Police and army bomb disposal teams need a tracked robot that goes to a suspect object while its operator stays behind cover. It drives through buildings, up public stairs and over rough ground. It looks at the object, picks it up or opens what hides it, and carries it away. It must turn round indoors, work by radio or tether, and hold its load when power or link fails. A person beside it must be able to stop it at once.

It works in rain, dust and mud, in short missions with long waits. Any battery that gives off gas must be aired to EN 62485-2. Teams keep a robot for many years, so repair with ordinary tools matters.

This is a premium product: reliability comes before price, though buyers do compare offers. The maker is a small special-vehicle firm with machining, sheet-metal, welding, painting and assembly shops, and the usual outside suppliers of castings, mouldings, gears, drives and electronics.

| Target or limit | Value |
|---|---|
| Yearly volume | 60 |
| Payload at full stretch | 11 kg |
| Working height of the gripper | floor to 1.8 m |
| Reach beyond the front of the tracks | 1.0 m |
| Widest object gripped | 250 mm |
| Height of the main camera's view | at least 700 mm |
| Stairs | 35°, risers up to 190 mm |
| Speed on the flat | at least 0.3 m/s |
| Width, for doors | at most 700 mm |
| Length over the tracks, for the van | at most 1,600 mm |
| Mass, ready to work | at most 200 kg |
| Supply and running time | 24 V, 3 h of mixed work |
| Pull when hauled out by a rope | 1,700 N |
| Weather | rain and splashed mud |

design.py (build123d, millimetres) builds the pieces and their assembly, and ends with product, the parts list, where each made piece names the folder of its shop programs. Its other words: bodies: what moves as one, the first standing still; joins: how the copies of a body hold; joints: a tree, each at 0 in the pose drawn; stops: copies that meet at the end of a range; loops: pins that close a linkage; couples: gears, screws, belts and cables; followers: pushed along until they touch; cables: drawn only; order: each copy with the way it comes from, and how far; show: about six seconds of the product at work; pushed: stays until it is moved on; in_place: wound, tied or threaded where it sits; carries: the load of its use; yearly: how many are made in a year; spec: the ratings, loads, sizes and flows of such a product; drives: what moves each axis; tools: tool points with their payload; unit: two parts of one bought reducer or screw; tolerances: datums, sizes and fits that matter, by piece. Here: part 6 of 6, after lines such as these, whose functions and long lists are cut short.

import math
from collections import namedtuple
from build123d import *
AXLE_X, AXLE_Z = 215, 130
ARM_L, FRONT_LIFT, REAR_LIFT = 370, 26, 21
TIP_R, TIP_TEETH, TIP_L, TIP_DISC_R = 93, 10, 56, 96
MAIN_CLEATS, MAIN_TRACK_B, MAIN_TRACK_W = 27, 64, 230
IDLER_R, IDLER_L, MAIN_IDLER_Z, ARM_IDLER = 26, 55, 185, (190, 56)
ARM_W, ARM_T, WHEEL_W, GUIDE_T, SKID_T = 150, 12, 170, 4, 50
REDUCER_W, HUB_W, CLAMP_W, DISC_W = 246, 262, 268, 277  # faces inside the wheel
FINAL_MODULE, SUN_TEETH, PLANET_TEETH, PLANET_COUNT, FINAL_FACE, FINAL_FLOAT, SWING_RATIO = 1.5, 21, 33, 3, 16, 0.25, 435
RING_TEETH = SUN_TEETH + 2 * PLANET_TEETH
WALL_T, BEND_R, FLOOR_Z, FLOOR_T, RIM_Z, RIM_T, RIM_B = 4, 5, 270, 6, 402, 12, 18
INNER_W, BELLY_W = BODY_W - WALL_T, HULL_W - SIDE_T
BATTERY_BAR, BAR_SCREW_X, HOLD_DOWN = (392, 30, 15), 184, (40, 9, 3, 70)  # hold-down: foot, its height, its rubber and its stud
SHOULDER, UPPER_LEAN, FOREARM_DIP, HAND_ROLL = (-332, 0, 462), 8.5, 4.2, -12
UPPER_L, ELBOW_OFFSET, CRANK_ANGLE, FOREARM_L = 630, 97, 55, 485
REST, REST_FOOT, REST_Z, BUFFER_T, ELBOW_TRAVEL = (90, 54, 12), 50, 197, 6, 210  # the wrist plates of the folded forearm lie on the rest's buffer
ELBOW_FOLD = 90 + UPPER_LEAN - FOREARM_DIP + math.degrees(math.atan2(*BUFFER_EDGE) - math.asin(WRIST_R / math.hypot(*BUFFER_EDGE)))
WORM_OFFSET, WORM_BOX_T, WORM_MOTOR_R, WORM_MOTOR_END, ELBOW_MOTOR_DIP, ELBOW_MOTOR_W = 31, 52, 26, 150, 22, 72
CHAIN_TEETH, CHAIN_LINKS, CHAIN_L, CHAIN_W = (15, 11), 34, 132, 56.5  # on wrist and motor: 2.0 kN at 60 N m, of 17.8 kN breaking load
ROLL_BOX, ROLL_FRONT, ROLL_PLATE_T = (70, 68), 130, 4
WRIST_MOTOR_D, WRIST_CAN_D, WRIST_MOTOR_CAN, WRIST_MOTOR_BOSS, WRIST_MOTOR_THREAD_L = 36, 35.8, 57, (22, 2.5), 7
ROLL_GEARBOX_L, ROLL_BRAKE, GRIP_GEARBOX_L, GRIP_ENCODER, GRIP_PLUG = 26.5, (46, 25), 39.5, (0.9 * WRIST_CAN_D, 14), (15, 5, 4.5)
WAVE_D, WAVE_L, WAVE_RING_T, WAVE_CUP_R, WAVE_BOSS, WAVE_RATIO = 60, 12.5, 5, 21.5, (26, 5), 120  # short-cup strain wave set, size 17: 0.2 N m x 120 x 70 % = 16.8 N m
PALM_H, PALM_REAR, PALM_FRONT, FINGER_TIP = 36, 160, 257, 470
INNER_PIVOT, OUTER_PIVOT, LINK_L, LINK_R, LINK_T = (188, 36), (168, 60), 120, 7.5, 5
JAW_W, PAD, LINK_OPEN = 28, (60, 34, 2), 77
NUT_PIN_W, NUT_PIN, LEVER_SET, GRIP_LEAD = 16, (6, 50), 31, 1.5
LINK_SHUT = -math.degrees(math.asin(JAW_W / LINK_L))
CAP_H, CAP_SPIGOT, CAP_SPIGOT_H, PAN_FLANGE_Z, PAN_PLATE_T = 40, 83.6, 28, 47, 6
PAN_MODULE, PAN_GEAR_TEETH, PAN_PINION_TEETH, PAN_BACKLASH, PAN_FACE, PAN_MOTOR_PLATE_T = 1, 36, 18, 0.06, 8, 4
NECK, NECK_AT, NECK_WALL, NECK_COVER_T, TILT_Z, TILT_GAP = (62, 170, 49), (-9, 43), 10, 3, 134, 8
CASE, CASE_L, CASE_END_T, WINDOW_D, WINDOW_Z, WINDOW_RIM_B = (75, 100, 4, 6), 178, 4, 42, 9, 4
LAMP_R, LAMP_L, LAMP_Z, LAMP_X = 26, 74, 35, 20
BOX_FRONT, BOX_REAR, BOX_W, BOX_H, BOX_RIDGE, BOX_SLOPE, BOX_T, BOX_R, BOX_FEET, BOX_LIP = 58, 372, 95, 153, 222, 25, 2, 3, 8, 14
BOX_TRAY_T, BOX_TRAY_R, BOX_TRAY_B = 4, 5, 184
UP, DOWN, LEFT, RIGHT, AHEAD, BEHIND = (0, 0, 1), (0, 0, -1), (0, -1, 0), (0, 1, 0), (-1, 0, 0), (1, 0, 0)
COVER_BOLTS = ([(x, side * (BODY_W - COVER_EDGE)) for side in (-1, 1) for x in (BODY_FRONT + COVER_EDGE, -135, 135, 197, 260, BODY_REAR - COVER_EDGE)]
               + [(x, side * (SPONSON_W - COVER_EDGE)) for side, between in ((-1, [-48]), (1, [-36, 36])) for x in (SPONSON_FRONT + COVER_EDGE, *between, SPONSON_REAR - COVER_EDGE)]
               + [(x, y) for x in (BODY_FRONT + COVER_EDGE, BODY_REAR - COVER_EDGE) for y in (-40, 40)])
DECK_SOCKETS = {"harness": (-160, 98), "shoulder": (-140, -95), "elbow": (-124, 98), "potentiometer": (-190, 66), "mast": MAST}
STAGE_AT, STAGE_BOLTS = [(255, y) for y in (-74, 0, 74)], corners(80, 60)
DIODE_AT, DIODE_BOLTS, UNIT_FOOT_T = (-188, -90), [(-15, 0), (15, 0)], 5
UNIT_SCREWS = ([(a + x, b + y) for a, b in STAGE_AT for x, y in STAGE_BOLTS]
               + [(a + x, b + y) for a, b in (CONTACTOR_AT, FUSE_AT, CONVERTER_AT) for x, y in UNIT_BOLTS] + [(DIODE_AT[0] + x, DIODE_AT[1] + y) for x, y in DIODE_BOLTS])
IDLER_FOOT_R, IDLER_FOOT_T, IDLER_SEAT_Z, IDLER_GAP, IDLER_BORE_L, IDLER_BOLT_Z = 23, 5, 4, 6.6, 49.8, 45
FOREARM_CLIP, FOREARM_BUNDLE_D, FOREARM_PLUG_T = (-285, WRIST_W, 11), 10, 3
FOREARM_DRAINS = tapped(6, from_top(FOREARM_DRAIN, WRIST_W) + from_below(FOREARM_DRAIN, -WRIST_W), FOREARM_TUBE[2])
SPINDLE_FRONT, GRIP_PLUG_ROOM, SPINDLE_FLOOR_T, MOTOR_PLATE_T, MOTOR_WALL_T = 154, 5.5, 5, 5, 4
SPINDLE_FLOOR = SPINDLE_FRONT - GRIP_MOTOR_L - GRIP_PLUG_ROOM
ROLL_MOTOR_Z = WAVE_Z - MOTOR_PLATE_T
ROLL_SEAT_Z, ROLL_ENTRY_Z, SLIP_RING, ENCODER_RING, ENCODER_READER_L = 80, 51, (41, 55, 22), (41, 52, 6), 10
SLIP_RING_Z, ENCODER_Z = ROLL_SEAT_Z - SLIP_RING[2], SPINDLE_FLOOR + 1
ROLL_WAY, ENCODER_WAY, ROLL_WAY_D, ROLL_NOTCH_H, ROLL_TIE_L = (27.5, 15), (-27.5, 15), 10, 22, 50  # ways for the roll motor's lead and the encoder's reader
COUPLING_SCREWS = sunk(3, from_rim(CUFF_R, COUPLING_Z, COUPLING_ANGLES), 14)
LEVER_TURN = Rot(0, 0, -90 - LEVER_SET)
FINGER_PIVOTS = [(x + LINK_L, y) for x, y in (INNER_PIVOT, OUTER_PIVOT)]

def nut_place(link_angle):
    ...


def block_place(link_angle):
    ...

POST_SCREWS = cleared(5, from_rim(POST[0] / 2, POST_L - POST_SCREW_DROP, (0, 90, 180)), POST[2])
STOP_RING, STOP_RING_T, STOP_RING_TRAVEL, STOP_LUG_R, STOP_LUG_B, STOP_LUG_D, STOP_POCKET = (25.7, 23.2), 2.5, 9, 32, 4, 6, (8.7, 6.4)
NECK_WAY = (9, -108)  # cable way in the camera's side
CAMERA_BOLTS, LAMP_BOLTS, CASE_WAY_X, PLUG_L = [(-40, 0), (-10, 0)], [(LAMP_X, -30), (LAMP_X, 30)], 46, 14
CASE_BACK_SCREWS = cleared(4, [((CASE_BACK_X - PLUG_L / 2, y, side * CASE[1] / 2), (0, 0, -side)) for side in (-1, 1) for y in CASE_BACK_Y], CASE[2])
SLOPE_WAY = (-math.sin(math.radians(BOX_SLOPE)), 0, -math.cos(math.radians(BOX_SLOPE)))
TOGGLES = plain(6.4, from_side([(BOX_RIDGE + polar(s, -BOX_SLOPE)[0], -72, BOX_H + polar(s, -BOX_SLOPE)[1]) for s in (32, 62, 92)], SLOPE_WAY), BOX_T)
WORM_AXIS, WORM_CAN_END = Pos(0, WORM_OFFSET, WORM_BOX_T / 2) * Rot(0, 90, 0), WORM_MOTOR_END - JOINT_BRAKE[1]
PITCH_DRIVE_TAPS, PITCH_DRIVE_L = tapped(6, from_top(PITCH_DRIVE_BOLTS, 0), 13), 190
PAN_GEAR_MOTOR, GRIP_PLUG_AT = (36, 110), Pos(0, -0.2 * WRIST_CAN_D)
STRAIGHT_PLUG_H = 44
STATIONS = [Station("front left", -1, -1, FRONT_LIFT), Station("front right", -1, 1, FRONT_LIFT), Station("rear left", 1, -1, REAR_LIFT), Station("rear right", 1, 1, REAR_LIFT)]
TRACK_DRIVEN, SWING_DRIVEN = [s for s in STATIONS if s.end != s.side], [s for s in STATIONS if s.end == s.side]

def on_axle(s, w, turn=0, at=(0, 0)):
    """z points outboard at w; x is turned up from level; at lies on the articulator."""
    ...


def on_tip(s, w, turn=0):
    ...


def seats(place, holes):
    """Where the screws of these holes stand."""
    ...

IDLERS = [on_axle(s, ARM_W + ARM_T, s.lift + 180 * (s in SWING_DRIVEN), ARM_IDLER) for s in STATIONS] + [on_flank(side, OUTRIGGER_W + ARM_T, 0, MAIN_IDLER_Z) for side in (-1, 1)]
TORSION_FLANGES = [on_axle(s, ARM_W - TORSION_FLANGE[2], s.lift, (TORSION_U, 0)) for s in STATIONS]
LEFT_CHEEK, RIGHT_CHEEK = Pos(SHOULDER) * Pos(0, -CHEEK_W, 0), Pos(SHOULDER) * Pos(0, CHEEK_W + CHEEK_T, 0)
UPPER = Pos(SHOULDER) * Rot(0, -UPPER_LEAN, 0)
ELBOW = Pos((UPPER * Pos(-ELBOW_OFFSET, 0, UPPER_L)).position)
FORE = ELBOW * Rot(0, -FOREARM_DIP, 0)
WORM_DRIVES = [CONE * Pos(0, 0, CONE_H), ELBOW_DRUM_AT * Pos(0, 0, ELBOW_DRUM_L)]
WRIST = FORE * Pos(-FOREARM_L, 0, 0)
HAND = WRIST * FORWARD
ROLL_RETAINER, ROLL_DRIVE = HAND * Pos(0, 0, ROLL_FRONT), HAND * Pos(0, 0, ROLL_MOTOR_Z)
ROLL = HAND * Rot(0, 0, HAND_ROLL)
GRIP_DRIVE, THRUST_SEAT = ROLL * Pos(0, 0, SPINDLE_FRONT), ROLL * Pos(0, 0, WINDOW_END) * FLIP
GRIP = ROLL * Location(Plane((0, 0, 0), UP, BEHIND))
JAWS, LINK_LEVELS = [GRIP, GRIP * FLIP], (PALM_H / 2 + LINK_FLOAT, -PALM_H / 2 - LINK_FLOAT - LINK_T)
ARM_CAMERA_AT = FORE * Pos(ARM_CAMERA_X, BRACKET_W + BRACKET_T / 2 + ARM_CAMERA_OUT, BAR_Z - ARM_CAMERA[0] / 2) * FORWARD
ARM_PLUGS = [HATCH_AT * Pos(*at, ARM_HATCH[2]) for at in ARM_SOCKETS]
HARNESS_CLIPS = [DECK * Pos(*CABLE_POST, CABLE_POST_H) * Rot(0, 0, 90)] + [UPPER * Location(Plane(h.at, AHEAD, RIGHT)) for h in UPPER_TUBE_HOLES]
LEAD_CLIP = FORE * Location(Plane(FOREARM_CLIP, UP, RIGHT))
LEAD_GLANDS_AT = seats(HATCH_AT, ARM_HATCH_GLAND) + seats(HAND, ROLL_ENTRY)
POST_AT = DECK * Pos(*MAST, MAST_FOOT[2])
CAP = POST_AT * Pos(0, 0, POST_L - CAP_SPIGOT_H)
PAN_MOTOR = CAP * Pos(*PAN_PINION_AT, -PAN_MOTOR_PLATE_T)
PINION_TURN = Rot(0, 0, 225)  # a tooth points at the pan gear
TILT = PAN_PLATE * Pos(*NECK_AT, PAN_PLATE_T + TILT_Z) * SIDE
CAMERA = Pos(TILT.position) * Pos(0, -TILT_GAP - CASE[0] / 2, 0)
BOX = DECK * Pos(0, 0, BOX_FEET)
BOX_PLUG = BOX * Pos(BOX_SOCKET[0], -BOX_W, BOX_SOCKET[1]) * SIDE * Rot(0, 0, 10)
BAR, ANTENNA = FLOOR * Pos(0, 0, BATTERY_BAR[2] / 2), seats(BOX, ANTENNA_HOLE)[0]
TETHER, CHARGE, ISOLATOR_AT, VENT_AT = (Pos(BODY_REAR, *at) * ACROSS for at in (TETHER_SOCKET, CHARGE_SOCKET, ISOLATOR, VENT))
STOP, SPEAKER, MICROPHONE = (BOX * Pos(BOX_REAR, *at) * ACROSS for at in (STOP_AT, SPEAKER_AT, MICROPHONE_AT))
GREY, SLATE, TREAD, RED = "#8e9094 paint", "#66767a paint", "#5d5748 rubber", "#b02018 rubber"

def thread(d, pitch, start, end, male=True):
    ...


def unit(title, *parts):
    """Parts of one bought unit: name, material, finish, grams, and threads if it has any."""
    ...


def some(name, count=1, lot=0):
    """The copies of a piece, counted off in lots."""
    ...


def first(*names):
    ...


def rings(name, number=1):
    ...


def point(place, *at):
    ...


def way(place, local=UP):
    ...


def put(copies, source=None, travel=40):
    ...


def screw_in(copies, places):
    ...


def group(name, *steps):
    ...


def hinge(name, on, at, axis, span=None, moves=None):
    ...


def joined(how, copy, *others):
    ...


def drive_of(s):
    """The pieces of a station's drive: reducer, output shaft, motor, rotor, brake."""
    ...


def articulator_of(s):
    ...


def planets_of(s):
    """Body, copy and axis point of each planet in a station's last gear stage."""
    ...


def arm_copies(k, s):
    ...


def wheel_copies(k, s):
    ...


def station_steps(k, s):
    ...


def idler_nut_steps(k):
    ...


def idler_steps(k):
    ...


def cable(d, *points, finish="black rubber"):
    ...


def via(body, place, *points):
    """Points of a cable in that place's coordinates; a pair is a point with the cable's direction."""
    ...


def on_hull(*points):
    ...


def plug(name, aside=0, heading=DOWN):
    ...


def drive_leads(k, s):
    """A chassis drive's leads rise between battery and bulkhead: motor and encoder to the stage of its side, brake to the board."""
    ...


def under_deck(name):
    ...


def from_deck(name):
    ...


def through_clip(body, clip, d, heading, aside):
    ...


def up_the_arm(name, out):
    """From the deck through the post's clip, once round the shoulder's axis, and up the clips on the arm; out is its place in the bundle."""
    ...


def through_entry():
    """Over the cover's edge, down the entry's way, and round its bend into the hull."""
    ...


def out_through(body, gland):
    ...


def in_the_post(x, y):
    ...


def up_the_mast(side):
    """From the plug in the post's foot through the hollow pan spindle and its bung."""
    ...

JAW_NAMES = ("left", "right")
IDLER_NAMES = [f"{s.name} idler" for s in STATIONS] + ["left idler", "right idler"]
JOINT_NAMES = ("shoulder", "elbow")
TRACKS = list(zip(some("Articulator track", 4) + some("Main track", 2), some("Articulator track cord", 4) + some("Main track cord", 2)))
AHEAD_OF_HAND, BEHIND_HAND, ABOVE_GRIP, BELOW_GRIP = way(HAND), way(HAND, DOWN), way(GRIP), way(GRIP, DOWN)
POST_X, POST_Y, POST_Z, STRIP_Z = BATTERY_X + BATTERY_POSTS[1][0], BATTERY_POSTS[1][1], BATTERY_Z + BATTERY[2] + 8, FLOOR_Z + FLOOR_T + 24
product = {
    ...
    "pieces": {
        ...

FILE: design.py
        **unit("sealed lead-acid battery 12 V 35 Ah, size U1, 195 x 130 x 164, with carrying handle", ("Battery", "lead in ABS", "dark grey plastic", 10500)),
        **unit("dual motor driver 24 V, 2 x 60 A, serial, with current limits and inputs for absolute encoders", ("Power stage", "aluminium", "black paint", 290)),
        **unit("contactor 24 V coil, 100 A", ("Contactor", "PBT-GF30", "black plastic", 300)),
        **unit("fuse block 32 V, seven ways, with an 80 A fuse and self-resetting breakers of 40, 40, 20, 15, 10 and 7.5 A", ("Fuse block", "PBT-GF30", "black plastic", 150)),
        **unit("Schottky diode module 100 V 80 A, SOT-227", ("Return diode", "PBT-GF30", "black plastic", 30)),
        **unit("DC converter 24 V to 12 V, 60 W", ("Converter", "aluminium", "aluminium", 120)),
        **unit("radio and tether modem with video switch and audio amplifier, 12 V 10 W", ("Link unit", "aluminium", "aluminium", 650)),
        **unit("low-profile antenna 2.4 GHz, 3 dBi, sealed, with M16 stud and coaxial socket", ("Antenna", "ASA", "black plastic", 90, thread(16, 1.5, 0, -14))),
        **unit("sealed toggle switch 28 V 5 A", ("Toggle switch", "brass", "nickel", 6, thread(6, 0.75, 0, 5))),
        **unit("panel nut M6 x 0.75", ("Toggle nut", "brass", "nickel", 0.7, thread(6, 0.75, 0, 2, False))),
        **unit("emergency stop button 22 mm, 40 mm head, twist release", ("Stop button", "PA6", "#c0281e plastic", 35, thread(22, 1, -2, -16))),
        **unit("contact block for a stop button, 2 NC, 24 V 6 A", ("Stop contact block", "PA6", "black plastic", 30, thread(22, 1, 0, -16, False))),
        **unit("panel nut M22 x 1", ("Isolator nut", "brass", "nickel", 10, thread(22, 1, 0, 5, False))),
        **unit("battery isolator switch 24 V 100 A", ("Isolator switch", "PA6", "black plastic", 110, thread(22, 1, 0, 14))),
        **unit("splash-proof speaker 50 mm, 8 ohm, 2 W", ("Speaker", "steel", "black paint", 40)),
        **unit("splash-proof microphone insert 9.7 mm, 12 V", ("Microphone", "aluminium", "aluminium", 1)),
        **unit("circular connector M20, 12 pins, panel socket, 60 V 5 A", ("Panel socket", "brass", "nickel", 30, thread(20, 1.5, 0, -14) + thread(18, 1, 4, 14))),
        **unit("circular connector, 12 pins, angled plug, 60 V 5 A", ("Deck box plug", "aluminium", "dark grey paint", 45, thread(18, 1, 4, 14, False))),
        **unit("sealed circular connector M20, 19 pins, panel socket, 60 V 5 A",
               *[(name, "brass", "nickel", 30, thread(20, 1.5, 0, -14) + thread(18, 1, 4, 14)) for name in ("Deck socket", "Forearm socket")]),
        **unit("sealed circular connector, 19 pins, straight plug, 60 V 5 A",
               *[(name, "aluminium", "dark grey paint", 35, thread(18, 1, 4, 14, False)) for name in ("Deck plug", "Forearm plug")]),
        **unit("circular power connector M16, 2 shrouded contacts, panel socket, 60 V 16 A", ("Charge socket", "brass", "nickel", 20, thread(16, 1.5, 0, -14) + thread(14, 1, 4, 14))),
        **unit("sealing cap for a circular power connector M16", ("Charge socket cap", "aluminium", "#c0281e paint", 7, thread(14, 1, 3, 15, False))),
        **unit("sealing cap for a circular connector", ("Socket cap", "aluminium", "dark grey paint", 10, thread(18, 1, 3, 15, False))),
        **unit("panel nut M16 x 1.5", *[(name, "brass", "nickel", 4, thread(16, 1.5, 0, 4, False)) for name in ("Charge socket nut", "Antenna nut")]),
        **unit("panel nut M20 x 1.5", *[(name, "brass", "nickel", 6, thread(20, 1.5, 0, 4, False)) for name in ("Panel nut", "Deck socket nut", "Forearm socket nut")]),
    },
    "bodies": {
        "hull": first("Hull floor"),
        **{name: [copy for k, s in enumerate(STATIONS) if articulator_of(s) == name for copy in arm_copies(k, s)] for name in ("front articulator", "rear articulator")},
        **{f"{s.name} wheel": wheel_copies(k, s) for k, s in enumerate(STATIONS)},
        **{f"{s.name} tip wheel": some("Tip sprocket", 1, k) + some("Tip guide ring", 1, k) + some("Tip guide screw", 5, k) + some("Tip bearing outer ring", 2, k) for k, s in enumerate(STATIONS)},
        **{f"{s.name} rotor": drive_of(s)[3:4] for s in STATIONS},
        **{f"{s.name} sun": drive_of(s)[1:2] + some("Sun gear", 1, n) for n, s in enumerate(SWING_DRIVEN)},
        **{name: [copy] for s in SWING_DRIVEN for name, copy, _ in planets_of(s)},
        **{name: some("Idler roller", 1, k) + some("Idler bush", 2, k) for k, name in enumerate(IDLER_NAMES)},
        **{f"{name} input": some("Joint worm wheel", 1, k) + some("Joint reducer input", 1, k) + first(f"{name.title()} coupling") for k, name in enumerate(JOINT_NAMES)},
        **{f"{name} rotor": some("Joint rotor", 1, k) for k, name in enumerate(JOINT_NAMES)},
        "upper arm": (first("Shoulder drum", "Drum saddle", "Arm base plate", "Upper arm tube", "Knee tube", "Elbow drum", "Forearm rest", "Forearm buffer", "Joint reducer output",
                            "Drum bearing outer ring", "Stub bearing inner ring", "Potentiometer shaft", "Elbow bearing inner ring")
                      + ["Joint motor-2", "Joint brake and encoder-2", "Joint reducer-2", "Harness clip-2", "Harness clip-3", "Clip screw-2", "Clip screw-3"]
                      + some("Shoulder output screw", 6) + some("Shoulder output pin", 6) + some("Elbow motor screw", 4) + some("Joint reducer screw", 8, 1)),
        "forearm": (first("Forearm tube", "Yoke", "Left fork cheek", "Right fork cheek", "Elbow bearing outer ring", "Left wrist plate", "Right wrist plate", "Pitch motor",
                          "Wrist chain", "Chain cover", "Pitch shaft bush", "Tool pad", "Bracket base", "Bracket plate", "Arm camera", "Arm camera lens", "Arm camera plug",
                          "Chain shoe", "Chain jack screw", "Pitch tail bush", "Forearm end plug", "Hatch gasket", "Forearm hatch", "Lead gland", "Lead clip")
                    + ["Joint reducer output-2", "Clip screw-4"] + some("Elbow output screw", 6) + some("Fork screw", 2) + some("Fork pin", 2) + some("Pitch motor screw", 4)
                    + some("Hatch screw", 4) + some("Forearm socket", 2) + some("Forearm socket nut", 2) + some("Forearm plug", 2) + some("Elbow output pin", 6) + some("Forearm drain screw", 2)
                    + some("Chain cover screw", 2) + some("Pitch bearing outer ring", 2) + some("Bracket screw", 4) + some("Bracket gusset", 2) + some("Arm camera screw", 2)),
        "pitch drive": first("Pitch motor output", "Pitch shaft", "Motor sprocket"),
        "wrist": (first("Roll housing", "Roll motor housing", "Drive trunnion", "Plain trunnion", "Pitch shim", "Wrist sprocket", "Roll retainer", "Roll motor plate", "Roll motor",
                        "Roll gearbox", "Circular spline", "Roll encoder reader", "Slip ring stator", "Slip ring set screw")
                  + ["Lead gland-2"] + some("Trunnion screw", 8) + some("Trunnion pin", 2) + some("Pitch bearing inner ring", 2) + some("Roll plate screw", 4)
                  + some("Roll housing screw", 4) + some("Circular spline screw", 8) + some("Roll motor screw", 4) + some("Roll bearing outer ring", 2)),
        "roll input": first("Roll motor shaft", "Wave generator"),
        "hand": (first("Palm", "Palm bush", "Gripper neck", "Roll spindle", "Flexspline", "Roll encoder ring", "Slip ring rotor", "Grip motor plug", "Grip motor", "Thrust washer",
                       "Grip gearbox", "Thrust bearing housing washer") + some("Roll bearing inner ring", 2) + some("Flexspline screw", 6)
                 + some("Coupling screw", 6) + some("Grip motor screw", 4) + some("Palm screw", 4) + some("Link screw", 4, 0) + some("Link screw", 4, 2)),
        "grip screw": first("Grip lead screw", "Grip motor shaft", "Grip set screw", "Thrust collar", "Thrust bearing shaft washer", "Thrust bearing balls"),
        "grip nut": first("Grip nut") + some("Grip nut pin", 2),
        **{f"{name} {link.lower()}": some(link, 2, k) for k, name in enumerate(JAW_NAMES) for link in ("Inner link", "Outer link", "Slide block")},
        **{f"{name} finger": some("Finger", 1, k) + some("Finger pad", 1, k) + some("Link screw", 4, 2 * k + 1) for k, name in enumerate(JAW_NAMES)},
        "pan drive": first("Pan motor shaft", "Pan pinion", "Pinion set screw"),
        "pan stop": first("Pan stop ring"),
        "neck": (first("Pan spindle", "Pan gear", "Pan gear set screw", "Pan plate", "Tilt housing", "Tilt cover", "Tilt motor", "Tilt bearing outer ring", "Neck grommet")
                 + first("Pan bearing inner ring", "Pan top bearing inner ring", "Pan spacer", "Pan stop pin", "Spindle bung") + some("Pan plate screw", 4) + some("Tilt housing screw", 4)
                 + some("Tilt cover screw", 6) + some("Tilt motor screw", 4)),
        "camera": (first("Camera case", "Camera front", "Camera window", "Window rim", "Camera back", "Zoom camera", "Lamp", "Lamp bezel", "Lamp glass", "Tilt hub", "Tilt set screw",
                         "Tilt motor shaft", "Tilt bearing inner ring", "Camera grommet", "Camera gasket", "Lamp O-ring", "Tilt stop pin") + some("Tilt hub screw", 4)
                   + some("Camera back screw", 4) + some("Zoom camera screw", 2) + some("Lamp screw", 2)),
    },
    "joins": [
        # TIG welds
        *[j for k in (1, 2) for j in joined("weld", f"Hull side-{k}", *some("Belly shell", 2), *some("Bulkhead", 2), "Hull floor-1", f"Outrigger tube-{k}")],
        *[j for k in (1, 2) for j in joined("weld", f"Belly shell-{k}", f"Bulkhead-{k}", f"Battery tray-{k}") + joined("weld", f"Outrigger tube-{k}", f"Outrigger plate-{k}")],
        *joined("weld", "Belly shell-1", "Belly shell-2"), *joined("weld", "Battery tray-1", "Battery tray-2"),
        *joined("weld", "Hull floor-1", *some("Bulkhead", 2), *first("Front wall", "Rear wall", "Nose plate")),
        *[j for wall in first("Left wall", "Right wall") for j in joined("weld", wall, *first("Hull floor", "Front wall", "Rear wall", "Nose plate", "Shoulder deck", "Hull rim"))],
        *joined("weld", "Shoulder deck-1", *first("Front wall", "Nose plate")), *joined("weld", "Hull rim-1", *first("Front wall", "Rear wall")), *joined("weld", "Tow eye-1", "Rear wall-1"),
        *[j for k in (0, 1) for j in joined("weld", f"Torsion tube-{k + 1}", *some("Torsion flange", 2, k))],
        *joined("weld", "Drum saddle-1", *first("Shoulder drum", "Arm base plate")), *joined("weld", "Upper arm tube-1", *first("Arm base plate", "Knee tube", "Forearm rest")),
        *joined("weld", "Knee tube-1", "Elbow drum-1"),
        *joined("weld", "Forearm tube-1", *first("Yoke", "Left wrist plate", "Right wrist plate", "Tool pad")), *joined("weld", "Yoke-1", "Left fork cheek-1"),
        *joined("weld", "Bracket base-1", "Bracket plate-1", *some("Bracket gusset", 2)), *joined("weld", "Bracket plate-1", *some("Bracket gusset", 2)),
        *joined("weld", "Mast foot-1", "Mast post-1"), *joined("weld", "Camera case-1", "Camera front-1"),
        *[j for sheet in first("Deck box hood", "Deck box front") for j in joined("weld", sheet, *first("Deck box left side", "Deck box right side"))],
        # Press fits
        *[j for k in range(1, 5) for j in joined("press", f"Swing sleeve-{k}", f"Sleeve flanged bush-{k}", f"Sleeve bush-{k}") + joined("press", f"Gear housing-{k}", f"Shaft seal-{k}")],
        *[j for k in range(6) for j in joined("press", f"Idler roller-{k + 1}", *some("Idler bush", 2, k))],
        *[j for n in (0, 1) for j in joined("press", f"Output plate-{n + 1}", *some("Output plate pin", 6, n), *some("Ring gear pin", 6, n))
          + joined("press", f"Ring gear-{n + 1}", *some("Ring gear pin", 6, n)) + joined("press", f"Planet carrier-{n + 1}", *some("Planet pin", PLANET_COUNT, n))],
        *joined("press", "Shoulder drum-1", *some("Shoulder output pin", 6)), *joined("press", "Palm-1", "Palm bush-1"), *joined("press", "Thrust collar-1", "Grip lead screw-1"),
        *joined("press", "Joint reducer output-1", *some("Shoulder output pin", 6)),
        *[j for holder in ("Joint reducer output-2", "Left fork cheek-1") for j in joined("press", holder, *some("Elbow output pin", 6))],
        *joined("press", "Shoulder deck-1", *some("Shoulder dowel", 2)), *joined("press", "Grip nut-1", *some("Grip nut pin", 2)),
        *[j for k in range(4) for j in joined("press", f"Swing sleeve-{k + 1}", *some("Sleeve pin", 2, k))], *joined("press", "Roll motor housing-1", *some("Trunnion pin", 2)),
        *joined("press", "Shoulder drum-1", "Potentiometer shaft-1"), *joined("press", "Left wrist plate-1", "Pitch shaft bush-1"),
        *joined("press", "Wrist sprocket-1", "Drive trunnion-1"), *joined("press", "Motor sprocket-1", "Pitch shaft-1"), *joined("press", "Right wrist plate-1", "Pitch tail bush-1"),

        *[j for k, s in enumerate(STATIONS) for j in joined("press", f"Hull side-{1 + (s.side > 0)}", *some("Gear housing pin", 3, k))
          + joined("press", f"Gear housing-{k + 1}", *some("Reducer pin", 3, k), *(some("Carrier pin", 3, int(s.end > 0)) if s in SWING_DRIVEN else []))
          + joined("press", drive_of(s)[0], *some("Reducer pin", 3, k))
          + joined("press", f"Torsion flange-{k + 1}", *some("Torsion pin", 2, k))],
        *joined("press", "Shoulder foot-1", *some("Cheek pin", 4)), *joined("press", "Right fork cheek-1", *some("Fork pin", 2)),
        *joined("press", "Pan spindle-1", "Pan stop pin-1"), *joined("press", "Tilt hub-1", "Tilt stop pin-1"),
        *[[f"{bearing} bearing {which} ring-{k + 1}", seat, "press"]
          for bearing, shafts, bores in (("Wheel", [], sorted(2 * some("Double sprocket", 4))),
                                         ("Tip", sorted(2 * some("Tip axle", 4)), sorted(2 * some("Tip sprocket", 4))),
                                         ("Drum", first("Drive cheek"), first("Shoulder drum")), ("Stub", first("Shoulder drum"), first("Bearing cheek")),
                                         ("Elbow", first("Elbow drum"), first("Right fork cheek")),
                                         ("Pitch", first("Drive trunnion"), first("Left wrist plate", "Right wrist plate")),
                                         ("Roll", 2 * first("Roll spindle"), []), ("Pan", first("Pan spindle"), first("Post cap")),
                                         ("Pan top", first("Pan spindle"), first("Post cap")), ("Tilt", first("Tilt hub"), []))
          for which, mates in (("inner", shafts), ("outer", bores)) for k, seat in enumerate(mates)],
        # Grommets and bonds
        *joined("snap", "Tilt housing-1", "Neck grommet-1"), *joined("snap", "Camera case-1", "Camera grommet-1"),
        *joined("glue", "Roll spindle-1", *first("Slip ring rotor", "Roll encoder ring", "Grip motor plug")), *joined("glue", "Roll housing-1", "Roll encoder reader-1"),
        *joined("glue", "Roll motor shaft-1", "Wave generator-1"), *joined("glue", "Plain trunnion-1", "Pitch bearing inner ring-2"),
        *joined("glue", "Forearm tube-1", "Forearm end plug-1"), *joined("glue", "Pan plate-1", "Spindle bung-1"),
        *joined("glue", "Battery liner-1", *some("Belly shell", 2), "Battery liner-2"),
        *[[belt, cord, "overmould"] for belt, cord in TRACKS],
        *joined("glue", "Finger-1", "Finger pad-1"), *joined("glue", "Finger-2", "Finger pad-2"), *joined("glue", "Forearm rest-1", "Forearm buffer-1"),
        *joined("glue", "Camera front-1", "Camera window-1", "Window rim-1"), *joined("glue", "Deck box hood-1", *first("Speaker", "Microphone")),
    ],
    "joints": [
        hinge("front articulator", "hull", (-AXLE_X, 0, AXLE_Z), RIGHT, (-90 - FRONT_LIFT, 90 - FRONT_LIFT)),
        hinge("rear articulator", "hull", (AXLE_X, 0, AXLE_Z), LEFT, (-90 - REAR_LIFT, 90 - REAR_LIFT)),
        *[hinge(f"{s.name} wheel", "hull", point(on_axle(s, MAIN_TRACK_W)), LEFT) for s in STATIONS],
        *[hinge(f"{s.name} tip wheel", articulator_of(s), point(on_tip(s, WHEEL_W + TIP_L / 2)), LEFT) for s in STATIONS],
        *[hinge(f"{s.name} rotor", "hull", point(on_axle(s, BELLY_W)), LEFT) for s in STATIONS],
        *[hinge(f"{s.name} sun", "hull", point(on_axle(s, REDUCER_W)), LEFT) for s in SWING_DRIVEN],
        *[hinge(name, "hull", at, LEFT) for s in SWING_DRIVEN for name, _, at in planets_of(s)],
        *[hinge(name, on, point(at, 0, 0, IDLER_GAP + IDLER_L / 2), LEFT) for name, on, at in zip(IDLER_NAMES, [*map(articulator_of, STATIONS), "hull", "hull"], IDLERS)],
        hinge("shoulder", "hull", SHOULDER, LEFT, (-76.5, 153.5), "upper arm"),
        hinge("elbow", "upper arm", point(ELBOW), LEFT, (ELBOW_FOLD - ELBOW_TRAVEL, ELBOW_FOLD), "forearm"),
        *[hinge(f"{name} input", on, point(at), LEFT) for name, on, at in zip(JOINT_NAMES, ("hull", "upper arm"), WORM_DRIVES)],
        *[hinge(f"{name} rotor", on, point(at * WORM_AXIS), way(at * WORM_AXIS)) for name, on, at in zip(JOINT_NAMES, ("hull", "upper arm"), WORM_DRIVES)],
        hinge("wrist pitch", "forearm", point(WRIST), LEFT, (-90, 90), "wrist"),  # with the jaws over 105 mm open, the controller ends the rise at 20 degrees, and over 240 mm at 12, short of the camera's bar
        hinge("pitch drive", "forearm", point(WRIST, CHAIN_L, 0, 0), LEFT),
        hinge("wrist roll", "wrist", point(HAND, 0, 0, ROLL_FRONT), AHEAD_OF_HAND, moves="hand"),
        hinge("roll input", "wrist", point(ROLL_DRIVE), AHEAD_OF_HAND),
        {"name": "gripper", "type": "slide", "on": "hand", "moves": "grip nut", "at": point(GRIP, nut_place(0), 0, 0), "axis": AHEAD_OF_HAND,
         "range": [nut_place(angle) - nut_place(0) for angle in (LINK_SHUT, LINK_OPEN)]},
        hinge("grip screw", "hand", point(GRIP_DRIVE), AHEAD_OF_HAND),
        *[joint for name, at in zip(JAW_NAMES, JAWS) for joint in (
            hinge(f"{name} inner link", "hand", point(at, *INNER_PIVOT), way(at)), hinge(f"{name} outer link", "hand", point(at, *OUTER_PIVOT), way(at)),
            hinge(f"{name} finger", f"{name} inner link", point(at, *FINGER_PIVOTS[0]), way(at)),
            {"name": f"{name} slide block", "type": "slide", "on": f"{name} inner link", "moves": f"{name} slide block", "at": point(at, nut_place(0), NUT_PIN_W),
             "axis": way(at * LEVER_TURN, BEHIND), "range": [block_place(angle) - block_place(0) for angle in (LEVER_SET, LINK_OPEN)]})],
        hinge("camera pan", "hull", point(CAP, 0, 0, CAP_H), UP, (-180, 180), "neck"),
        hinge("pan drive", "hull", point(PAN_MOTOR), UP),
        hinge("pan stop", "hull", point(CAP, 0, 0, CAP_H), UP, (-STOP_RING_TRAVEL, STOP_RING_TRAVEL)),
        hinge("camera tilt", "neck", point(TILT), RIGHT, (-90, 90), "camera"),
    ],
    "stops": [{"joint": "elbow", "at": ELBOW_FOLD, "between": first("Left wrist plate", "Forearm buffer")},
              *[{"joint": "pan stop", "at": end * STOP_RING_TRAVEL, "between": first("Pan stop ring", "Post cap")} for end in (-1, 1)],
              *[{"joint": "camera tilt", "at": end * 90, "between": first("Tilt stop pin", "Tilt housing")} for end in (-1, 1)]],
    "followers": [{"joint": "pan stop", "between": first("Pan stop ring", "Pan stop pin"), "pushed": True}],
    "loops": [loop for name, at in zip(JAW_NAMES, JAWS) for loop in (
        {"between": [f"{name} outer link", f"{name} finger"], "at": point(at, *FINGER_PIVOTS[1]), "axis": way(at)},
        {"between": [f"{name} slide block", "grip nut"], "at": point(at, nut_place(0), NUT_PIN_W), "axis": way(at)})],
    "couples": [
        {"follows": "front left wheel", "drive": "rear left wheel", "between": ["Double sprocket-1", "Double sprocket-3"], "belt": "Main track-1"},
        {"follows": "rear right wheel", "drive": "front right wheel", "between": ["Double sprocket-4", "Double sprocket-2"], "belt": "Main track-2"},
        *[{"follows": f"{s.name} tip wheel", "drive": f"{s.name} wheel", "between": [f"Tip sprocket-{k}", f"Double sprocket-{k}"], "belt": f"Articulator track-{k}"}
          for k, s in enumerate(STATIONS, 1)],
        *[{"follows": name, "drive": f"{STATIONS[k - 1].name} wheel", "between": [f"Idler roller-{n}", f"Double sprocket-{k}"], "belt": belt, "crossed": True}
          for n, (name, k, belt) in enumerate(zip(IDLER_NAMES, (1, 2, 3, 4, 3, 2), some("Articulator track", 4) + some("Main track", 2)), 1)],
        *[{"follows": f"{s.name} rotor", "drive": f"{s.name} wheel", "ratio": 100, "between": [drive_of(s)[3], drive_of(s)[1]], "unit": True} for s in TRACK_DRIVEN],
        *[{"follows": name, "drive": articulator_of(s), "ratio": s.end * RING_TEETH / PLANET_TEETH, "between": [copy, f"Ring gear-{n}"], "unit": True}
          for n, s in enumerate(SWING_DRIVEN, 1) for name, copy, _ in planets_of(s)],
        *[{"follows": f"{s.name} sun", "drive": name, "ratio": -PLANET_TEETH / SUN_TEETH, "between": [f"Sun gear-{n}", copy], "unit": True}
          for n, s in enumerate(SWING_DRIVEN, 1) for name, copy, _ in planets_of(s)[:1]],
        *[{"follows": f"{s.name} rotor", "drive": f"{s.name} sun", "ratio": SWING_RATIO, "between": [drive_of(s)[3], drive_of(s)[1]], "unit": True} for s in SWING_DRIVEN],
        *[couple for k, name in enumerate(JOINT_NAMES, 1) for couple in (
            {"follows": f"{name} input", "drive": name, "ratio": 50, "between": [f"Joint reducer input-{k}", f"Joint reducer output-{k}"], "unit": True},
            {"follows": f"{name} rotor", "drive": f"{name} input", "ratio": 50, "between": [f"Joint rotor-{k}", f"Joint worm wheel-{k}"], "unit": True})],
        {"follows": "pitch drive", "drive": "wrist pitch", "between": ["Motor sprocket-1", "Wrist sprocket-1"], "belt": "Wrist chain-1"},
        {"follows": "roll input", "drive": "wrist roll", "ratio": -WAVE_RATIO, "between": first("Wave generator", "Flexspline"), "unit": True},
        {"follows": "grip screw", "drive": "gripper", "ratio": -360 / GRIP_LEAD, "between": ["Grip lead screw-1", "Grip nut-1"]},
        {"follows": "pan drive", "drive": "camera pan", "ratio": -PAN_GEAR_TEETH / PAN_PINION_TEETH, "between": ["Pan pinion-1", "Pan gear-1"]},
    ],
    "drives": [
        *[{"joint": f"{s.name} wheel", "by": drive_of(s)[2:4], "rated": 110, "peak": 200, "speed": 180, "brake": True} for s in TRACK_DRIVEN],
        *[{"joint": articulator_of(s), "by": drive_of(s)[2:4], "rated": 500, "peak": 650, "speed": 10, "brake": True} for s in SWING_DRIVEN],
        *[{"joint": name, "by": [f"Joint motor-{k}", f"Joint rotor-{k}"], "rated": 400, "peak": 550, "speed": 8, "brake": True}
          for k, name in enumerate(JOINT_NAMES, 1)],
        {"joint": "wrist pitch", "by": first("Pitch motor", "Pitch motor output"), "rated": 60, "peak": 90, "speed": 15, "brake": True},
        {"joint": "wrist roll", "by": first("Roll gearbox", "Roll motor shaft"), "rated": 15, "peak": 22, "speed": 48, "brake": True},
        {"joint": "gripper", "by": first("Grip gearbox", "Grip motor shaft"), "rated": 2900, "peak": 3500, "speed": 1.5},
        {"joint": "camera pan", "by": first("Pan motor", "Pan motor shaft"), "rated": 2.5, "peak": 5, "speed": 20},
        {"joint": "camera tilt", "by": first("Tilt motor", "Tilt motor shaft"), "rated": 3.5, "peak": 5, "speed": 20},
    ],
    "tools": [{"on": "Palm-1", "at": point(GRIP, FINGER_TIP - PAD[0] / 2, 0, 0), "payload_kg": 11}],
    # Rails: 24 V 80 A from two 12 V batteries in series, through fuse, isolator and contactor, then through breakers of 40, 20 and 40 A to the three power
    #   stages and of 15 A to the board's bridges. The return diode lies across isolator and contactor, so braking current always reaches the batteries.
    #   Ahead of the contactor, on the 7.5 A breaker: 24 V 4 A for lamp and stop loop, 12 V 5 A from the converter for cameras and link unit, and 5 V 1 A from
    #   the board's regulator for processor and encoders. Each rail leaves the board through a resettable fuse that suits its thinnest core.
    # The charge socket, which no other plug fits, reaches the batteries through the 10 A breaker, with the isolator off. One lead bonds the hull to the negative pole.
    # Arm and mast unplug at the deck, harness and wrist lead at the forearm's hatch; each plug has its own keying, and a core of a joint motor shares four pins.
    # Power stage 1 drives the left track and the front articulator, stage 2 shoulder and elbow, stage 3 the right track and the rear articulator; each motor's
    #   lead also carries its encoder to that stage. Every axis but tracks and gripper has an absolute encoder; the gripper counts from shut, which it finds by its
    #   current. The shoulder's potentiometer goes to an analogue input. The board switches eight brakes: four in the chassis, shoulder, elbow, pitch and roll.
    # The board's five bridges, each limited to its motor's peak torque and reporting its current, drive pitch, roll and grip through the arm harness, with the
    #   encoder bus, two brakes and the arm camera, and pan and tilt through the mast lead, with the bus, lamp, zoom camera and its serial control.
    #   The grip motor's two cores pass the slip ring with its encoder's supply and pulses, which a counter input of the board takes: the screw locks itself, so
    #   the bridge's direction tells their sign. A coaxial lead joins the link unit to the antenna.
    # The stop button feeds the contactor's coil and all brake coils: it cuts the motors and drops the brakes without the processor, which does the same after
    #   0.5 s without the link. Video stays on.
    "cables": [
        cable(7, *on_hull(((-POST_X, POST_Y, POST_Z), UP), (0, POST_Y, POST_Z + POST_X), ((POST_X, POST_Y, POST_Z), DOWN))),
        cable(7, *on_hull(((-POST_X, -POST_Y, POST_Z), UP), (-26, -74, 278), ((-14, -108, 296), LEFT)), finish=RED),
        cable(7, *on_hull(((14, -108, 296), RIGHT), (45, -66, 322), (170, -64, 366), ((289, -65, 364), BEHIND)), finish=RED),
        cable(7, *on_hull(((289, -85, 364), AHEAD), (180, -90, 378), (98, -120, 378), ((74, -138, 338), DOWN)), finish=RED),
        *[cable(5, *on_hull(((16 - 8 * k, -114, 306), UP), (45 - 8 * k, -98 + 8 * k, 334 + 3 * k), (130, y - 22, 338), (190, y - 10, 332), ((x - 37, y - 10, STRIP_Z), DOWN)), finish=RED)
          for k, (x, y) in enumerate(STAGE_AT)],
        *[cable(5, *on_hull(((POST_X, 5 * k - 5 - POST_Y, POST_Z), UP), (62, (y - POST_Y) / 2 - 20, 300), (120, y * 0.8 - 10, 322), (185, y + 10, 326), ((x - 37, y + 10, STRIP_Z), DOWN)))
          for k, (x, y) in enumerate(STAGE_AT)],
        cable(3, *on_hull(((56, -148, 338), UP), (35, -148, 354), ((15, -148, 306), DOWN)), finish=RED),
        cable(3, *on_hull(((-15, -148, 306), UP), (-35, -148, 324), ((-55, -148, 302), DOWN)), finish=RED),
        cable(7, *on_hull(((62, -130, 338), UP), (37, -130, 363), ((12, -130, 306), DOWN)), finish=RED),
        *[cable(5, *on_hull(((DIODE_AT[0], DIODE_AT[1] + y, FLOOR_Z + FLOOR_T + 12), UP), (-150, y - 110, 338), (-50, y - 128, 344), ((-14, y - 128, 306), DOWN)), finish=RED) for y in (-6, 6)],
        cable(3, *on_hull(((POST_X - 5, -POST_Y, POST_Z), UP), (0, -78, 315), (-52, -108, 335), ((-65, -124, 302), DOWN))),
        cable(5, *on_hull(((-76, -111, 292), RIGHT), (-82, 10, 310), (-70, 90, 328), plug("supply", -3))),
        cable(4, *on_hull(((0, -108, 300), RIGHT), (-14, -10, 312), (-48, 90, 328), plug("supply", 3)), finish=RED),
        cable(3, *on_hull(((76, -113, 290), RIGHT), (48, 10, 305), (26, 95, 322), plug("contactor"))),
        *[lead for k, s in enumerate(STATIONS) for lead in drive_leads(k, s)],
        cable(3, *on_hull(plug("stages", 0, UP), (45, 140, 330), (150, 100, 340), (278, 88, 340), ((292, 88, STRIP_Z), DOWN))),
        *[cable(3, *on_hull(((x + 37, y - 14, STRIP_Z), UP), (x + 37, y - 37, STRIP_Z + 23), ((x + 37, y - 60, STRIP_Z), DOWN))) for x, y in STAGE_AT[1:]],
        cable(3, *via("hull", CHARGE, ((-3, 0, -14), DOWN)), *on_hull((170, -20, 352), (30, -85, 350), ((0, -138, 306), DOWN)), finish=RED),
        cable(3, *via("hull", CHARGE, ((3, 0, -14), DOWN)), *on_hull((170, -10, 346), (70, -55, 315), ((POST_X + 5, -POST_Y, POST_Z), DOWN))),
        cable(3, *on_hull(((POST_X + 3, 4 - POST_Y, POST_Z), UP), (70, -35, 292), (160, -12, 316), (point(BAR, BAR_SCREW_X, 0, BATTERY_BAR[2] / 2 + 6), DOWN))),
        cable(5, *via("hull", TETHER, ((0, 0, -14), DOWN)), *on_hull((160, 100, 362), (60, 146, 340), plug("tether"))),
        cable(8, *via("hull", BOX_PLUG, ((0, -40, 26), LEFT)), *through_entry(),
              *on_hull((276, -88, 336), (250, -35, 345), (170, 40, 380), (84, 140, 352), plug("deck box"))),
        cable(5, *via("hull", ANTENNA, ((0, 0, -14), DOWN)), *via("hull", BOX, ((150, 30, BOX_TRAY_T + 50), DOWN))),
        cable(6, *via("hull", BOX_PLUG, ((0, 0, -14), DOWN)), *via("hull", BOX, (284, -40, 55), ((257, -20, 42), AHEAD))),
        cable(3, *via("hull", BOX_PLUG, ((6, 0, -14), DOWN)), *via("hull", STOP, ((10, 8, -BOX_T - 42), UP))),
        cable(3, *via("hull", SPEAKER, ((0, 0, -BOX_T - 16), DOWN)), *via("hull", BOX, ((257, 15, 35), AHEAD))),
        cable(3, *via("hull", MICROPHONE, ((0, 0, -BOX_T - 6.7), DOWN)), *via("hull", BOX, ((257, 35, 35), AHEAD))),
        *[cable(3, *via("hull", at, ((0, 0, -BOX_T - 14), DOWN)), *via("hull", BOX, ((215 + 15 * k, -40, BOX_TRAY_T + 50), DOWN))) for k, at in enumerate(seats(BOX, TOGGLES))],

        cable(6, *on_hull(((212, -14, 293), AHEAD), (60, -22, 345), (-95, -80, 350)), *under_deck("shoulder")),
        cable(4, *on_hull(plug("potentiometer", 0, UP), (-50, 140, 335), (-160, 70, 352)), *under_deck("potentiometer")),
        cable(6, *on_hull(((212, 14, 293), AHEAD), (60, 30, 350), (-85, 78, 355)), *under_deck("elbow")),
        cable(10, *on_hull(plug("arm", 0, UP), (-105, 130, 340)), *under_deck("harness")),
        *[cable(3, *on_hull(plug("brakes", 8 + 3 * k, UP), (50, 85, 345 + 10 * k), (-90, 0.7 * DECK_SOCKETS[name][1], 368)), *under_deck(name)) for k, name in enumerate(JOINT_NAMES)],
        cable(8, *on_hull(plug("mast", 0, UP), (-14, 60, 352), (18, -100, 358)), *under_deck("mast")),
        cable(8, *from_deck("shoulder"), *via("hull", WORM_DRIVES[0] * WORM_AXIS, ((0, 0, WORM_MOTOR_END), DOWN))),
        cable(4, *from_deck("potentiometer"), *on_hull((-225, 69, 480)), *via("hull", RIGHT_CHEEK, ((17, 11, 0), AHEAD))),
        cable(8, *up_the_arm("elbow", 5), *via("upper arm", UPPER, (38, 88, 485)), *via("upper arm", WORM_DRIVES[1] * WORM_AXIS, ((0, 0, WORM_MOTOR_END), DOWN))),
        cable(10, *up_the_arm("harness", -4), *via("upper arm", UPPER, (42, 58, 495), (56, 100, 565), (0, 131, 622)), *via("forearm", FORE, (-60, 131, 4)),
              *via("forearm", ARM_PLUGS[0], ((0, 0, STRAIGHT_PLUG_H), DOWN))),
        # The hatch carries a loom from its harness socket to the pitch motor's plug, the wrist socket and the camera's lead. The wrist lead forks on the slip ring
        cable(5, *via("forearm", ARM_PLUGS[0], ((4, 0, -14), DOWN)), *via("forearm", WRIST, ((CHAIN_L + PITCH_DRIVE_L - 5, -3, 0), AHEAD))),
        cable(3, *via("forearm", ARM_PLUGS[0], ((-6, 0, -14), DOWN), (-15, 0, -23)), *via("forearm", ARM_PLUGS[1], ((8, 0, -14), UP))),
        cable(4, *via("forearm", ARM_PLUGS[0], ((0, -6, -14), DOWN), (-22, -21, -25), (-46, -13, -19)), *out_through("forearm", 0), *via("forearm", FORE, (-218, 76, 12)),
              *through_clip("forearm", LEAD_CLIP, FOREARM_BUNDLE_D, LEFT, (3, 0, 0)), *via("forearm", FORE, (-355, 72, 14), (-370, 94, 58), ((-392, 98, 74.5), AHEAD)),
              *via("forearm", ARM_CAMERA_AT, ((0, 0, -45), UP))),
        cable(6, *via("forearm", ARM_PLUGS[1], ((0, 0, STRAIGHT_PLUG_H), UP)), *via("forearm", FORE, ((-195, 110, -2), AHEAD), (-245, 66, -4)),
              *through_clip("forearm", LEAD_CLIP, FOREARM_BUNDLE_D, LEFT, (-2, 0, 0)), *via("forearm", WRIST, (130, 66, -12), (40, 80, -12)), *via("wrist", HAND, (0, 80, 25)),
              *via("wrist", LEAD_GLANDS_AT[1], ((0, 0, 22), DOWN), ((0, 0, -8), DOWN))),
        cable(3, *via("wrist", LEAD_GLANDS_AT[1], ((0, 0, -8), DOWN)), *via("wrist", HAND, (-11, 22.5, 52), (-22, 12, 54), ((-25, -3, SLIP_RING_Z), (0, -1, 0.5)))),
        cable(2, *via("wrist", HAND, ((-22.5, 12.5, SLIP_RING_Z), DOWN), ((*ENCODER_WAY, ENCODER_Z + ENCODER_RING[2]), DOWN))),
        cable(3, *via("wrist", HAND, ((22.5, 12.5, SLIP_RING_Z), DOWN), ((28.5, 15.5, 40), DOWN), ((28.5, 15.5, ROLL_MOTOR_Z), DOWN), ((18, 10, -8), DOWN),
                      ((18, 10, ROLL_MOTOR_Z - ROLL_GEARBOX_L - WRIST_MOTOR_CAN), DOWN))),
        cable(2, *via("hand", ROLL, ((0, -22.2, SLIP_RING_Z), DOWN), ((0, -17.2, SPINDLE_FLOOR + GRIP_PLUG_ROOM - 0.2), DOWN))),

        cable(4, *in_the_post(2, 3), *via("hull", PAN_MOTOR, ((6, 0, 6 - PAN_GEAR_MOTOR[1]), UP))),
        cable(4, *up_the_mast(1), *via("neck", TILT, ((*NECK_WAY, 2), DOWN), ((*NECK_WAY, -NECK_WALL), DOWN), ((NECK_WAY[0], -90, -19), RIGHT))),
        cable(4, *up_the_mast(-1), *via("neck", TILT, (0, -119, 22), ((-12, -100, 4), (-0.5, 1, 0)), (-40, -45, 4), ((-50, 22, 4), (1, 1, 0))),
              *via("camera", TILT, ((10, 36, 4), (1, -0.3, 0)), (30, 22, 3), ((CASE_WAY_X, 2 * WINDOW_Z, 10), (1, 0, 1))), *via("camera", CAMERA, (62, 12, 14), ((40, -8, WINDOW_Z), AHEAD))),
        cable(3, *via("camera", CAMERA, ((LAMP_X, 0, WINDOW_Z + 28), UP), ((LAMP_X, 0, CASE[1] / 2), UP))),
    ],
    "order": [
        put("Belly shell-1"), put("Belly shell-2", BEHIND), put("Battery tray-1", UP), put("Battery tray-2", UP), put("Hull side-1", LEFT), put("Hull side-2", RIGHT),
        put(some("Bulkhead", 2), UP, 80), put("Outrigger tube-1", LEFT), put("Outrigger plate-1", LEFT), put("Outrigger tube-2", RIGHT), put("Outrigger plate-2", RIGHT),
        put("Hull floor-1", UP), put("Left wall-1", LEFT, 70), put("Right wall-1", RIGHT, 70), put(first("Front wall", "Rear wall", "Nose plate"), UP, 140),
        put("Shoulder deck-1", UP, 70), put("Hull rim-1", UP), put("Tow eye-1", BEHIND), put("Hull plug-1", LEFT), put("Hull plug-2", RIGHT),
        *[step for k, s in enumerate(STATIONS) for step in station_steps(k, s)],
        *[step for n, s in enumerate(SWING_DRIVEN) for step in (
            group(f"torsion tube {n + 1}", put(f"Torsion tube-{n + 1}"), put(f"Torsion flange-{2 * n + 1}", LEFT), put(f"Torsion flange-{2 * n + 2}", RIGHT)),
            put(f"@torsion tube {n + 1}", (s.end * 0.7, 0, -0.7), 190))],
        *[{"put": some("Torsion pin", 2, k) + some("Torsion screw", 4, k), "path": [way(at, (0, 0, -35)), way(at, (ARM_L, 0, 0))]} for k, at in enumerate(TORSION_FLANGES)],
        *idler_nut_steps(4), *idler_nut_steps(5),
        put("Main skid-1", LEFT, 80), put(some("Main skid bolt", 3), LEFT, 90), put("Main skid-2", RIGHT, 80), put(some("Main skid bolt", 3, 1), RIGHT, 90),
        *[{"put": [copy], "in_place": "wound"} for track in TRACKS for copy in track],  # slack without its idler, each track with its cord is worked over the sprockets
        *[step for k in range(6) for step in idler_steps(k)],

        put("Battery liner-1", UP, 350), put("Battery liner-2", UP, 350), put(some("Battery", 2), UP, 350),
        group("battery bar", put("Battery bar-1"), *[put([f"Hold-down-{k}", f"Hold-down pad-{k}"], DOWN) for k in (1, 2)], put(some("Hold-down nut", 2), UP)),
        put("@battery bar", UP, 180), put(some("Battery bar screw", 2), UP, 140),
        put(some("Power stage", 3) + first("Contactor", "Fuse block", "Converter", "Return diode"), UP, 140), put(some("Unit screw", len(UNIT_SCREWS)) + some("Board standoff", 6), UP, 140),
        put("Command board-1", UP, 130), put(some("Board screw", 6), UP, 130),
        put(["Panel socket-2", "Charge socket-1", "Hull vent-1"], BEHIND), {"put": ["Panel nut-2", "Charge socket nut-1", "Isolator switch-1"], "path": [(-60, 0, 0), (0, 0, 100)]},
        put(first("Socket cap", "Charge socket cap", "Isolator nut"), BEHIND), put("Hull vent-2", AHEAD),
        put("Entry gasket-1", LEFT), put("Wall entry-1", LEFT), put(some("Wall entry screw", 4), LEFT),
        group("cover", put("Top cover-1"), put(some("Deck socket", 5) + ["Cable post-1"], UP), put(some("Deck socket nut", 5), DOWN)),
        put("Cover gasket-1", UP), put("@cover", UP), put(some("Cover screw", len(COVER_BOLTS)) + some("Shoulder dowel", 2), UP),

        group("upper arm",
              put("Shoulder drum-1"), put("Drum saddle-1", way(UPPER)), put("Arm base plate-1", way(UPPER)), put("Upper arm tube-1", way(UPPER)), put("Knee tube-1", way(UPPER)),
              put("Elbow drum-1", way(UPPER * Rot(0, -CRANK_ANGLE, 0))), put("Forearm rest-1", way(UPPER, AHEAD)), put("Forearm buffer-1", way(UPPER, AHEAD)),
              put(rings("Elbow bearing"), RIGHT), put("Right fork cheek-1", RIGHT), put(["Joint motor-2", "Joint worm wheel-2", "Joint rotor-2", "Joint brake and encoder-2"], RIGHT),
              put(some("Elbow motor screw", 4), LEFT, 150), put("Elbow coupling-1", LEFT, 170),
              put(["Joint reducer-2", "Joint reducer input-2", "Joint reducer output-2"], LEFT, 90), put(some("Joint reducer screw", 8, 1) + some("Elbow output pin", 6), LEFT, 100),
              group("drive cheek", put("Drive cheek-1"), put(rings("Drum bearing"), RIGHT), put(first("Joint reducer", "Joint reducer input", "Joint reducer output"), RIGHT),
                    put(some("Joint reducer screw", 8), RIGHT, 100)),
              put("@drive cheek", LEFT, 90), put(some("Shoulder output pin", 6) + some("Shoulder output screw", 6), RIGHT), put(rings("Stub bearing"), RIGHT), put("Bearing cheek-1", RIGHT),
              group("foot", put("Shoulder foot-1"), put(some("Cheek pin", 4), UP)), put("@foot", DOWN), put(some("Cheek screw", 6), DOWN)),
        put("@upper arm", UP, 70), put(some("Shoulder bolt", 6), UP),
        put(first("Potentiometer", "Potentiometer shaft"), RIGHT, 20), put(some("Potentiometer screw", 2), RIGHT, 25), put("Shoulder coupling-1", LEFT),
        group("shoulder motor", put("Motor cone-1"), put(first("Joint motor", "Joint worm wheel", "Joint rotor", "Joint brake and encoder"), LEFT), put(some("Shoulder motor screw", 4), RIGHT)),
        put("@shoulder motor", LEFT, 52), put(some("Cone screw", 3), LEFT, 25),
        group("forearm",
              put("Forearm tube-1"), put("Yoke-1", BEHIND_HAND), put("Left fork cheek-1", BEHIND_HAND), put("Left wrist plate-1", LEFT), put("Right wrist plate-1", RIGHT),
              put("Tool pad-1", way(FORE)), put("Pitch shaft bush-1", LEFT), put(first("Pitch motor", "Pitch motor output"), AHEAD_OF_HAND, 360), put(some("Pitch motor screw", 4), LEFT),
              put("Forearm end plug-1", AHEAD_OF_HAND, 150), *screw_in(some("Forearm drain screw", 2), seats(FORE, FOREARM_DRAINS)),
              group("hatch", put("Forearm hatch-1"), put(some("Forearm socket", 2) + ["Lead gland-1"], RIGHT), put(some("Forearm socket nut", 2), LEFT)),
              put("Hatch gasket-1", RIGHT), put("@hatch", RIGHT), put(some("Hatch screw", 4), RIGHT),
              put("Pitch tail bush-1", RIGHT), put(rings("Pitch bearing", 2), RIGHT),
              group("wrist",
                    put("Roll housing-1"), put("Roll encoder reader-1", BEHIND_HAND),
                    group("roll spindle", put("Roll spindle-1"), put(rings("Roll bearing"), BEHIND_HAND, 60), put(rings("Roll bearing", 2), AHEAD_OF_HAND),
                          put(first("Slip ring stator", "Slip ring rotor"), BEHIND_HAND, 55), put("Roll encoder ring-1", BEHIND_HAND)),
                    put("@roll spindle", AHEAD_OF_HAND, 105), put("Slip ring set screw-1", RIGHT), put("Roll retainer-1", AHEAD_OF_HAND), put(some("Roll plate screw", 4), AHEAD_OF_HAND),
                    put(first("Circular spline", "Flexspline", "Wave generator"), BEHIND_HAND), put(some("Flexspline screw", 6), AHEAD_OF_HAND, 130), put("Grip motor plug-1", AHEAD_OF_HAND, 120),
                    group("roll motor", put("Roll motor plate-1"), put(first("Roll gearbox", "Roll motor", "Roll motor shaft"), BEHIND_HAND), put(some("Roll motor screw", 4), AHEAD_OF_HAND)),
                    put("@roll motor", BEHIND_HAND), put(some("Circular spline screw", 8), BEHIND_HAND, 130),
                    put("Roll motor housing-1", BEHIND_HAND, 120), put(some("Roll housing screw", 4), BEHIND_HAND, 130)),
              put("@wrist", AHEAD_OF_HAND, 145),
              # The left bearing is pressed onto its trunnion by the inner ring, then into the wrist plate by a sleeve on the outer ring.
              group("drive trunnion", put("Drive trunnion-1"), put(rings("Pitch bearing"), RIGHT)),
              put("@drive trunnion", LEFT), put(some("Trunnion pin", 2) + some("Trunnion screw", 4), LEFT),
              group("plain trunnion", put("Plain trunnion-1"), put("Pitch shim-1", LEFT)), put("@plain trunnion", RIGHT), put(some("Trunnion screw", 4, 1) + ["Lead gland-2"], RIGHT),
              put("Pitch shaft-1", LEFT, 100), put(first("Wrist sprocket", "Motor sprocket"), LEFT), {"put": ["Wrist chain-1"], "in_place": "wound"},  # laid round and closed by a link
              group("chain cover", put("Chain cover-1"), put("Chain shoe-1", RIGHT), put("Chain jack screw-1", way(FORE, DOWN))),
              put("@chain cover", LEFT), put(some("Chain cover screw", 2), LEFT)),
        put("@forearm", LEFT, 140), put(some("Elbow output screw", 6), LEFT), put(some("Fork pin", 2) + some("Fork screw", 2), RIGHT),

        group("gripper",
              put("Gripper neck-1"), put(first("Grip gearbox", "Grip motor", "Grip motor shaft"), BEHIND_HAND, 50), put(some("Grip motor screw", 4) + ["Thrust washer-1"], AHEAD_OF_HAND),
              group("grip screw", put("Grip nut-1"), put(some("Grip nut pin", 2), ABOVE_GRIP, 50), put("Grip lead screw-1", BEHIND_HAND, 85), put("Thrust collar-1", AHEAD_OF_HAND)),
              put("@grip screw", AHEAD_OF_HAND), put(first("Thrust bearing shaft washer", "Thrust bearing balls", "Thrust bearing housing washer"), AHEAD_OF_HAND),
              group("palm", put("Palm-1"), put("Palm bush-1", AHEAD_OF_HAND)), put("@palm", AHEAD_OF_HAND, 105), put(some("Palm screw", 4), BEHIND_HAND, 130),
              put(["Grip set screw-1", "Slide block-1", "Slide block-4"], ABOVE_GRIP), put(["Slide block-2", "Slide block-3"], BELOW_GRIP),
              put(["Inner link-1", "Outer link-1", "Inner link-4", "Outer link-4"], ABOVE_GRIP), put([f"Link screw-{k}" for k in (1, 3, 10, 12)], ABOVE_GRIP),
              put(some("Finger", 2), BELOW_GRIP), put([f"Link screw-{k}" for k in (5, 7, 14, 16)], ABOVE_GRIP),
              put(["Inner link-2", "Outer link-2", "Inner link-3", "Outer link-3"], BELOW_GRIP), put([f"Link screw-{k}" for k in (2, 4, 6, 8, 9, 11, 13, 15)], BELOW_GRIP),
              put("Finger pad-1", way(GRIP, LEFT), 20), put("Finger pad-2", way(GRIP, RIGHT), 20)),
        put("@gripper", AHEAD_OF_HAND, 125), *screw_in(some("Coupling screw", 6), seats(ROLL, COUPLING_SCREWS)),
        group("bracket", put("Bracket base-1"), put("Bracket plate-1", RIGHT), put(some("Bracket gusset", 2), way(FORE)),
              group("arm camera", put(first("Arm camera", "Arm camera plug")), put("Arm camera lens-1", AHEAD_OF_HAND)),
              put("@arm camera", way(FORE, DOWN)), put(some("Arm camera screw", 2), way(FORE), 50)),
        put("@bracket", way(FORE)), put(some("Bracket screw", 4), way(FORE)),

        put(some("Deck box spacer", 4), UP), put("Deck box tray-1", UP), put(some("Deck box screw", 4) + ["Link unit-1"], UP), put(some("Link unit screw", 4), UP, 60),
        group("hood", put("Deck box hood-1"), put("Deck box front-1", DOWN), put("Deck box left side-1", LEFT), put("Deck box right side-1", RIGHT),
              put("Antenna-1", UP), put("Antenna nut-1", DOWN),
              put(some("Toggle switch", 3), SLOPE_WAY, 25), put(some("Toggle nut", 3), tuple(-Vector(SLOPE_WAY)), 25), put("Stop button-1", BEHIND),
              put(first("Stop contact block", "Speaker", "Microphone"), AHEAD, 20), put("Panel socket-1", LEFT), put("Panel nut-1", RIGHT, 20)),
        put("@hood", UP, 70), put(some("Hood screw", 2), AHEAD, 15), put(some("Hood screw", 2, 1), BEHIND, 15), put("Deck box plug-1", LEFT, 20),
        group("mast", put("Mast foot-1"), put("Mast post-1", UP),
              group("pan unit", put("Post cap-1"), put(rings("Pan bearing"), UP), put("Pan spacer-1", UP), put(rings("Pan top bearing"), UP), put("Pan stop ring-1", UP),
                    group("pan spindle", put("Pan spindle-1"), put("Pan stop pin-1", UP)),
                    put("@pan spindle", UP, 50), put("Pan gear-1", DOWN), put("Pan gear set screw-1", LEFT),
                    group("pan motor", put("Pan motor plate-1"), put(first("Pan motor", "Pan motor shaft"), DOWN),
                          put(some("Pan motor screw", 4), UP), put("Pan pinion-1", UP), put("Pinion set screw-1", way(PINION_TURN, BEHIND))),
                    put("@pan motor", DOWN), put(some("Pan motor plate screw", 4), DOWN)),
              put("@pan unit", UP, 150), *screw_in(some("Post cap screw", 3), seats(POST_AT, POST_SCREWS))),
        put(some("Deck plug", 5), UP, 20), put("@mast", UP, 60), put(some("Mast screw", 4), UP),
        group("head", put("Tilt housing-1"), put("Neck grommet-1", RIGHT, 60), put("Pan plate-1", DOWN), put(some("Tilt housing screw", 4), DOWN),
              put(first("Tilt motor", "Tilt motor shaft"), RIGHT, 65), put(some("Tilt motor screw", 4), LEFT),
              put("Tilt cover-1", RIGHT), put(some("Tilt cover screw", 6), RIGHT)),
        put("@head", UP), put(some("Pan plate screw", 4) + ["Spindle bung-1"], UP),
        group("camera", put("Camera case-1"), put("Camera front-1", AHEAD), put("Camera grommet-1", RIGHT), put("Camera window-1", BEHIND, 190),
              put("Window rim-1", AHEAD), put("Zoom camera-1", BEHIND, 190),
              put(some("Zoom camera screw", 2), DOWN), put("Camera gasket-1", BEHIND), put("Camera back-1", BEHIND), *screw_in(some("Camera back screw", 4), seats(CAMERA, CASE_BACK_SCREWS)),
              put("Tilt hub-1", RIGHT), put(some("Tilt hub screw", 4) + ["Tilt stop pin-1"], RIGHT), put(rings("Tilt bearing"), RIGHT),
              put("Lamp O-ring-1", UP), put(first("Lamp", "Lamp bezel", "Lamp glass"), UP), put(some("Lamp screw", 2), UP)),
        put("@camera", LEFT), put("Tilt set screw-1", UP, 60),
        put(some("Forearm plug", 2), RIGHT, 20), *screw_in(some("Harness clip", 3) + ["Lead clip-1"] + some("Clip screw", 4), 2 * [*HARNESS_CLIPS, LEAD_CLIP]),
    ],
    "show": [
        {"move": {"camera pan": 50, "camera tilt": -20, "front articulator": -22, "rear articulator": -17, "rear left wheel": 120, "front right wheel": 120}, "seconds": 1.3},
        {"move": {"shoulder": 48, "elbow": -15, "wrist pitch": 10, "gripper": 30, "wrist roll": 12, "camera pan": 0, "camera tilt": -30}, "seconds": 1.6},
        {"move": {"gripper": 3}, "seconds": 0.7},
        {"move": {"shoulder": -35, "elbow": 45, "wrist pitch": -20, "wrist roll": 192, "camera tilt": 10}, "seconds": 1.6},
        {"move": {"front articulator": 60, "rear articulator": 65, "camera pan": -180, "rear left wheel": -60, "front right wheel": -60}, "seconds": 1.4},
    ],
    # Each pair is screwed up, reamed through for its dowels and marked as a set; a floating reamer then opens the pins' loose side to H7.
    "tolerances": {"together": [["Output plate", "Swing sleeve"], ["Articulator arm", "Swing sleeve"], ["Planet carrier", "Gear housing"],
                                ["Shoulder foot", "Shoulder deck"], ["Shoulder foot", "Drive cheek"], ["Shoulder foot", "Bearing cheek"], ["Drive trunnion", "Roll motor housing"]]},
    "carries": [{"on": some("Finger", 2), "newtons": 108}],
    "spec": {"grams": 160000, "volts": 24, "run_hours": 3,  # the mass is an estimate for the equipped, tracked robot
             "loads": [{"on": "Tow eye-1", "newtons": 1700, "way": BEHIND}]},
}
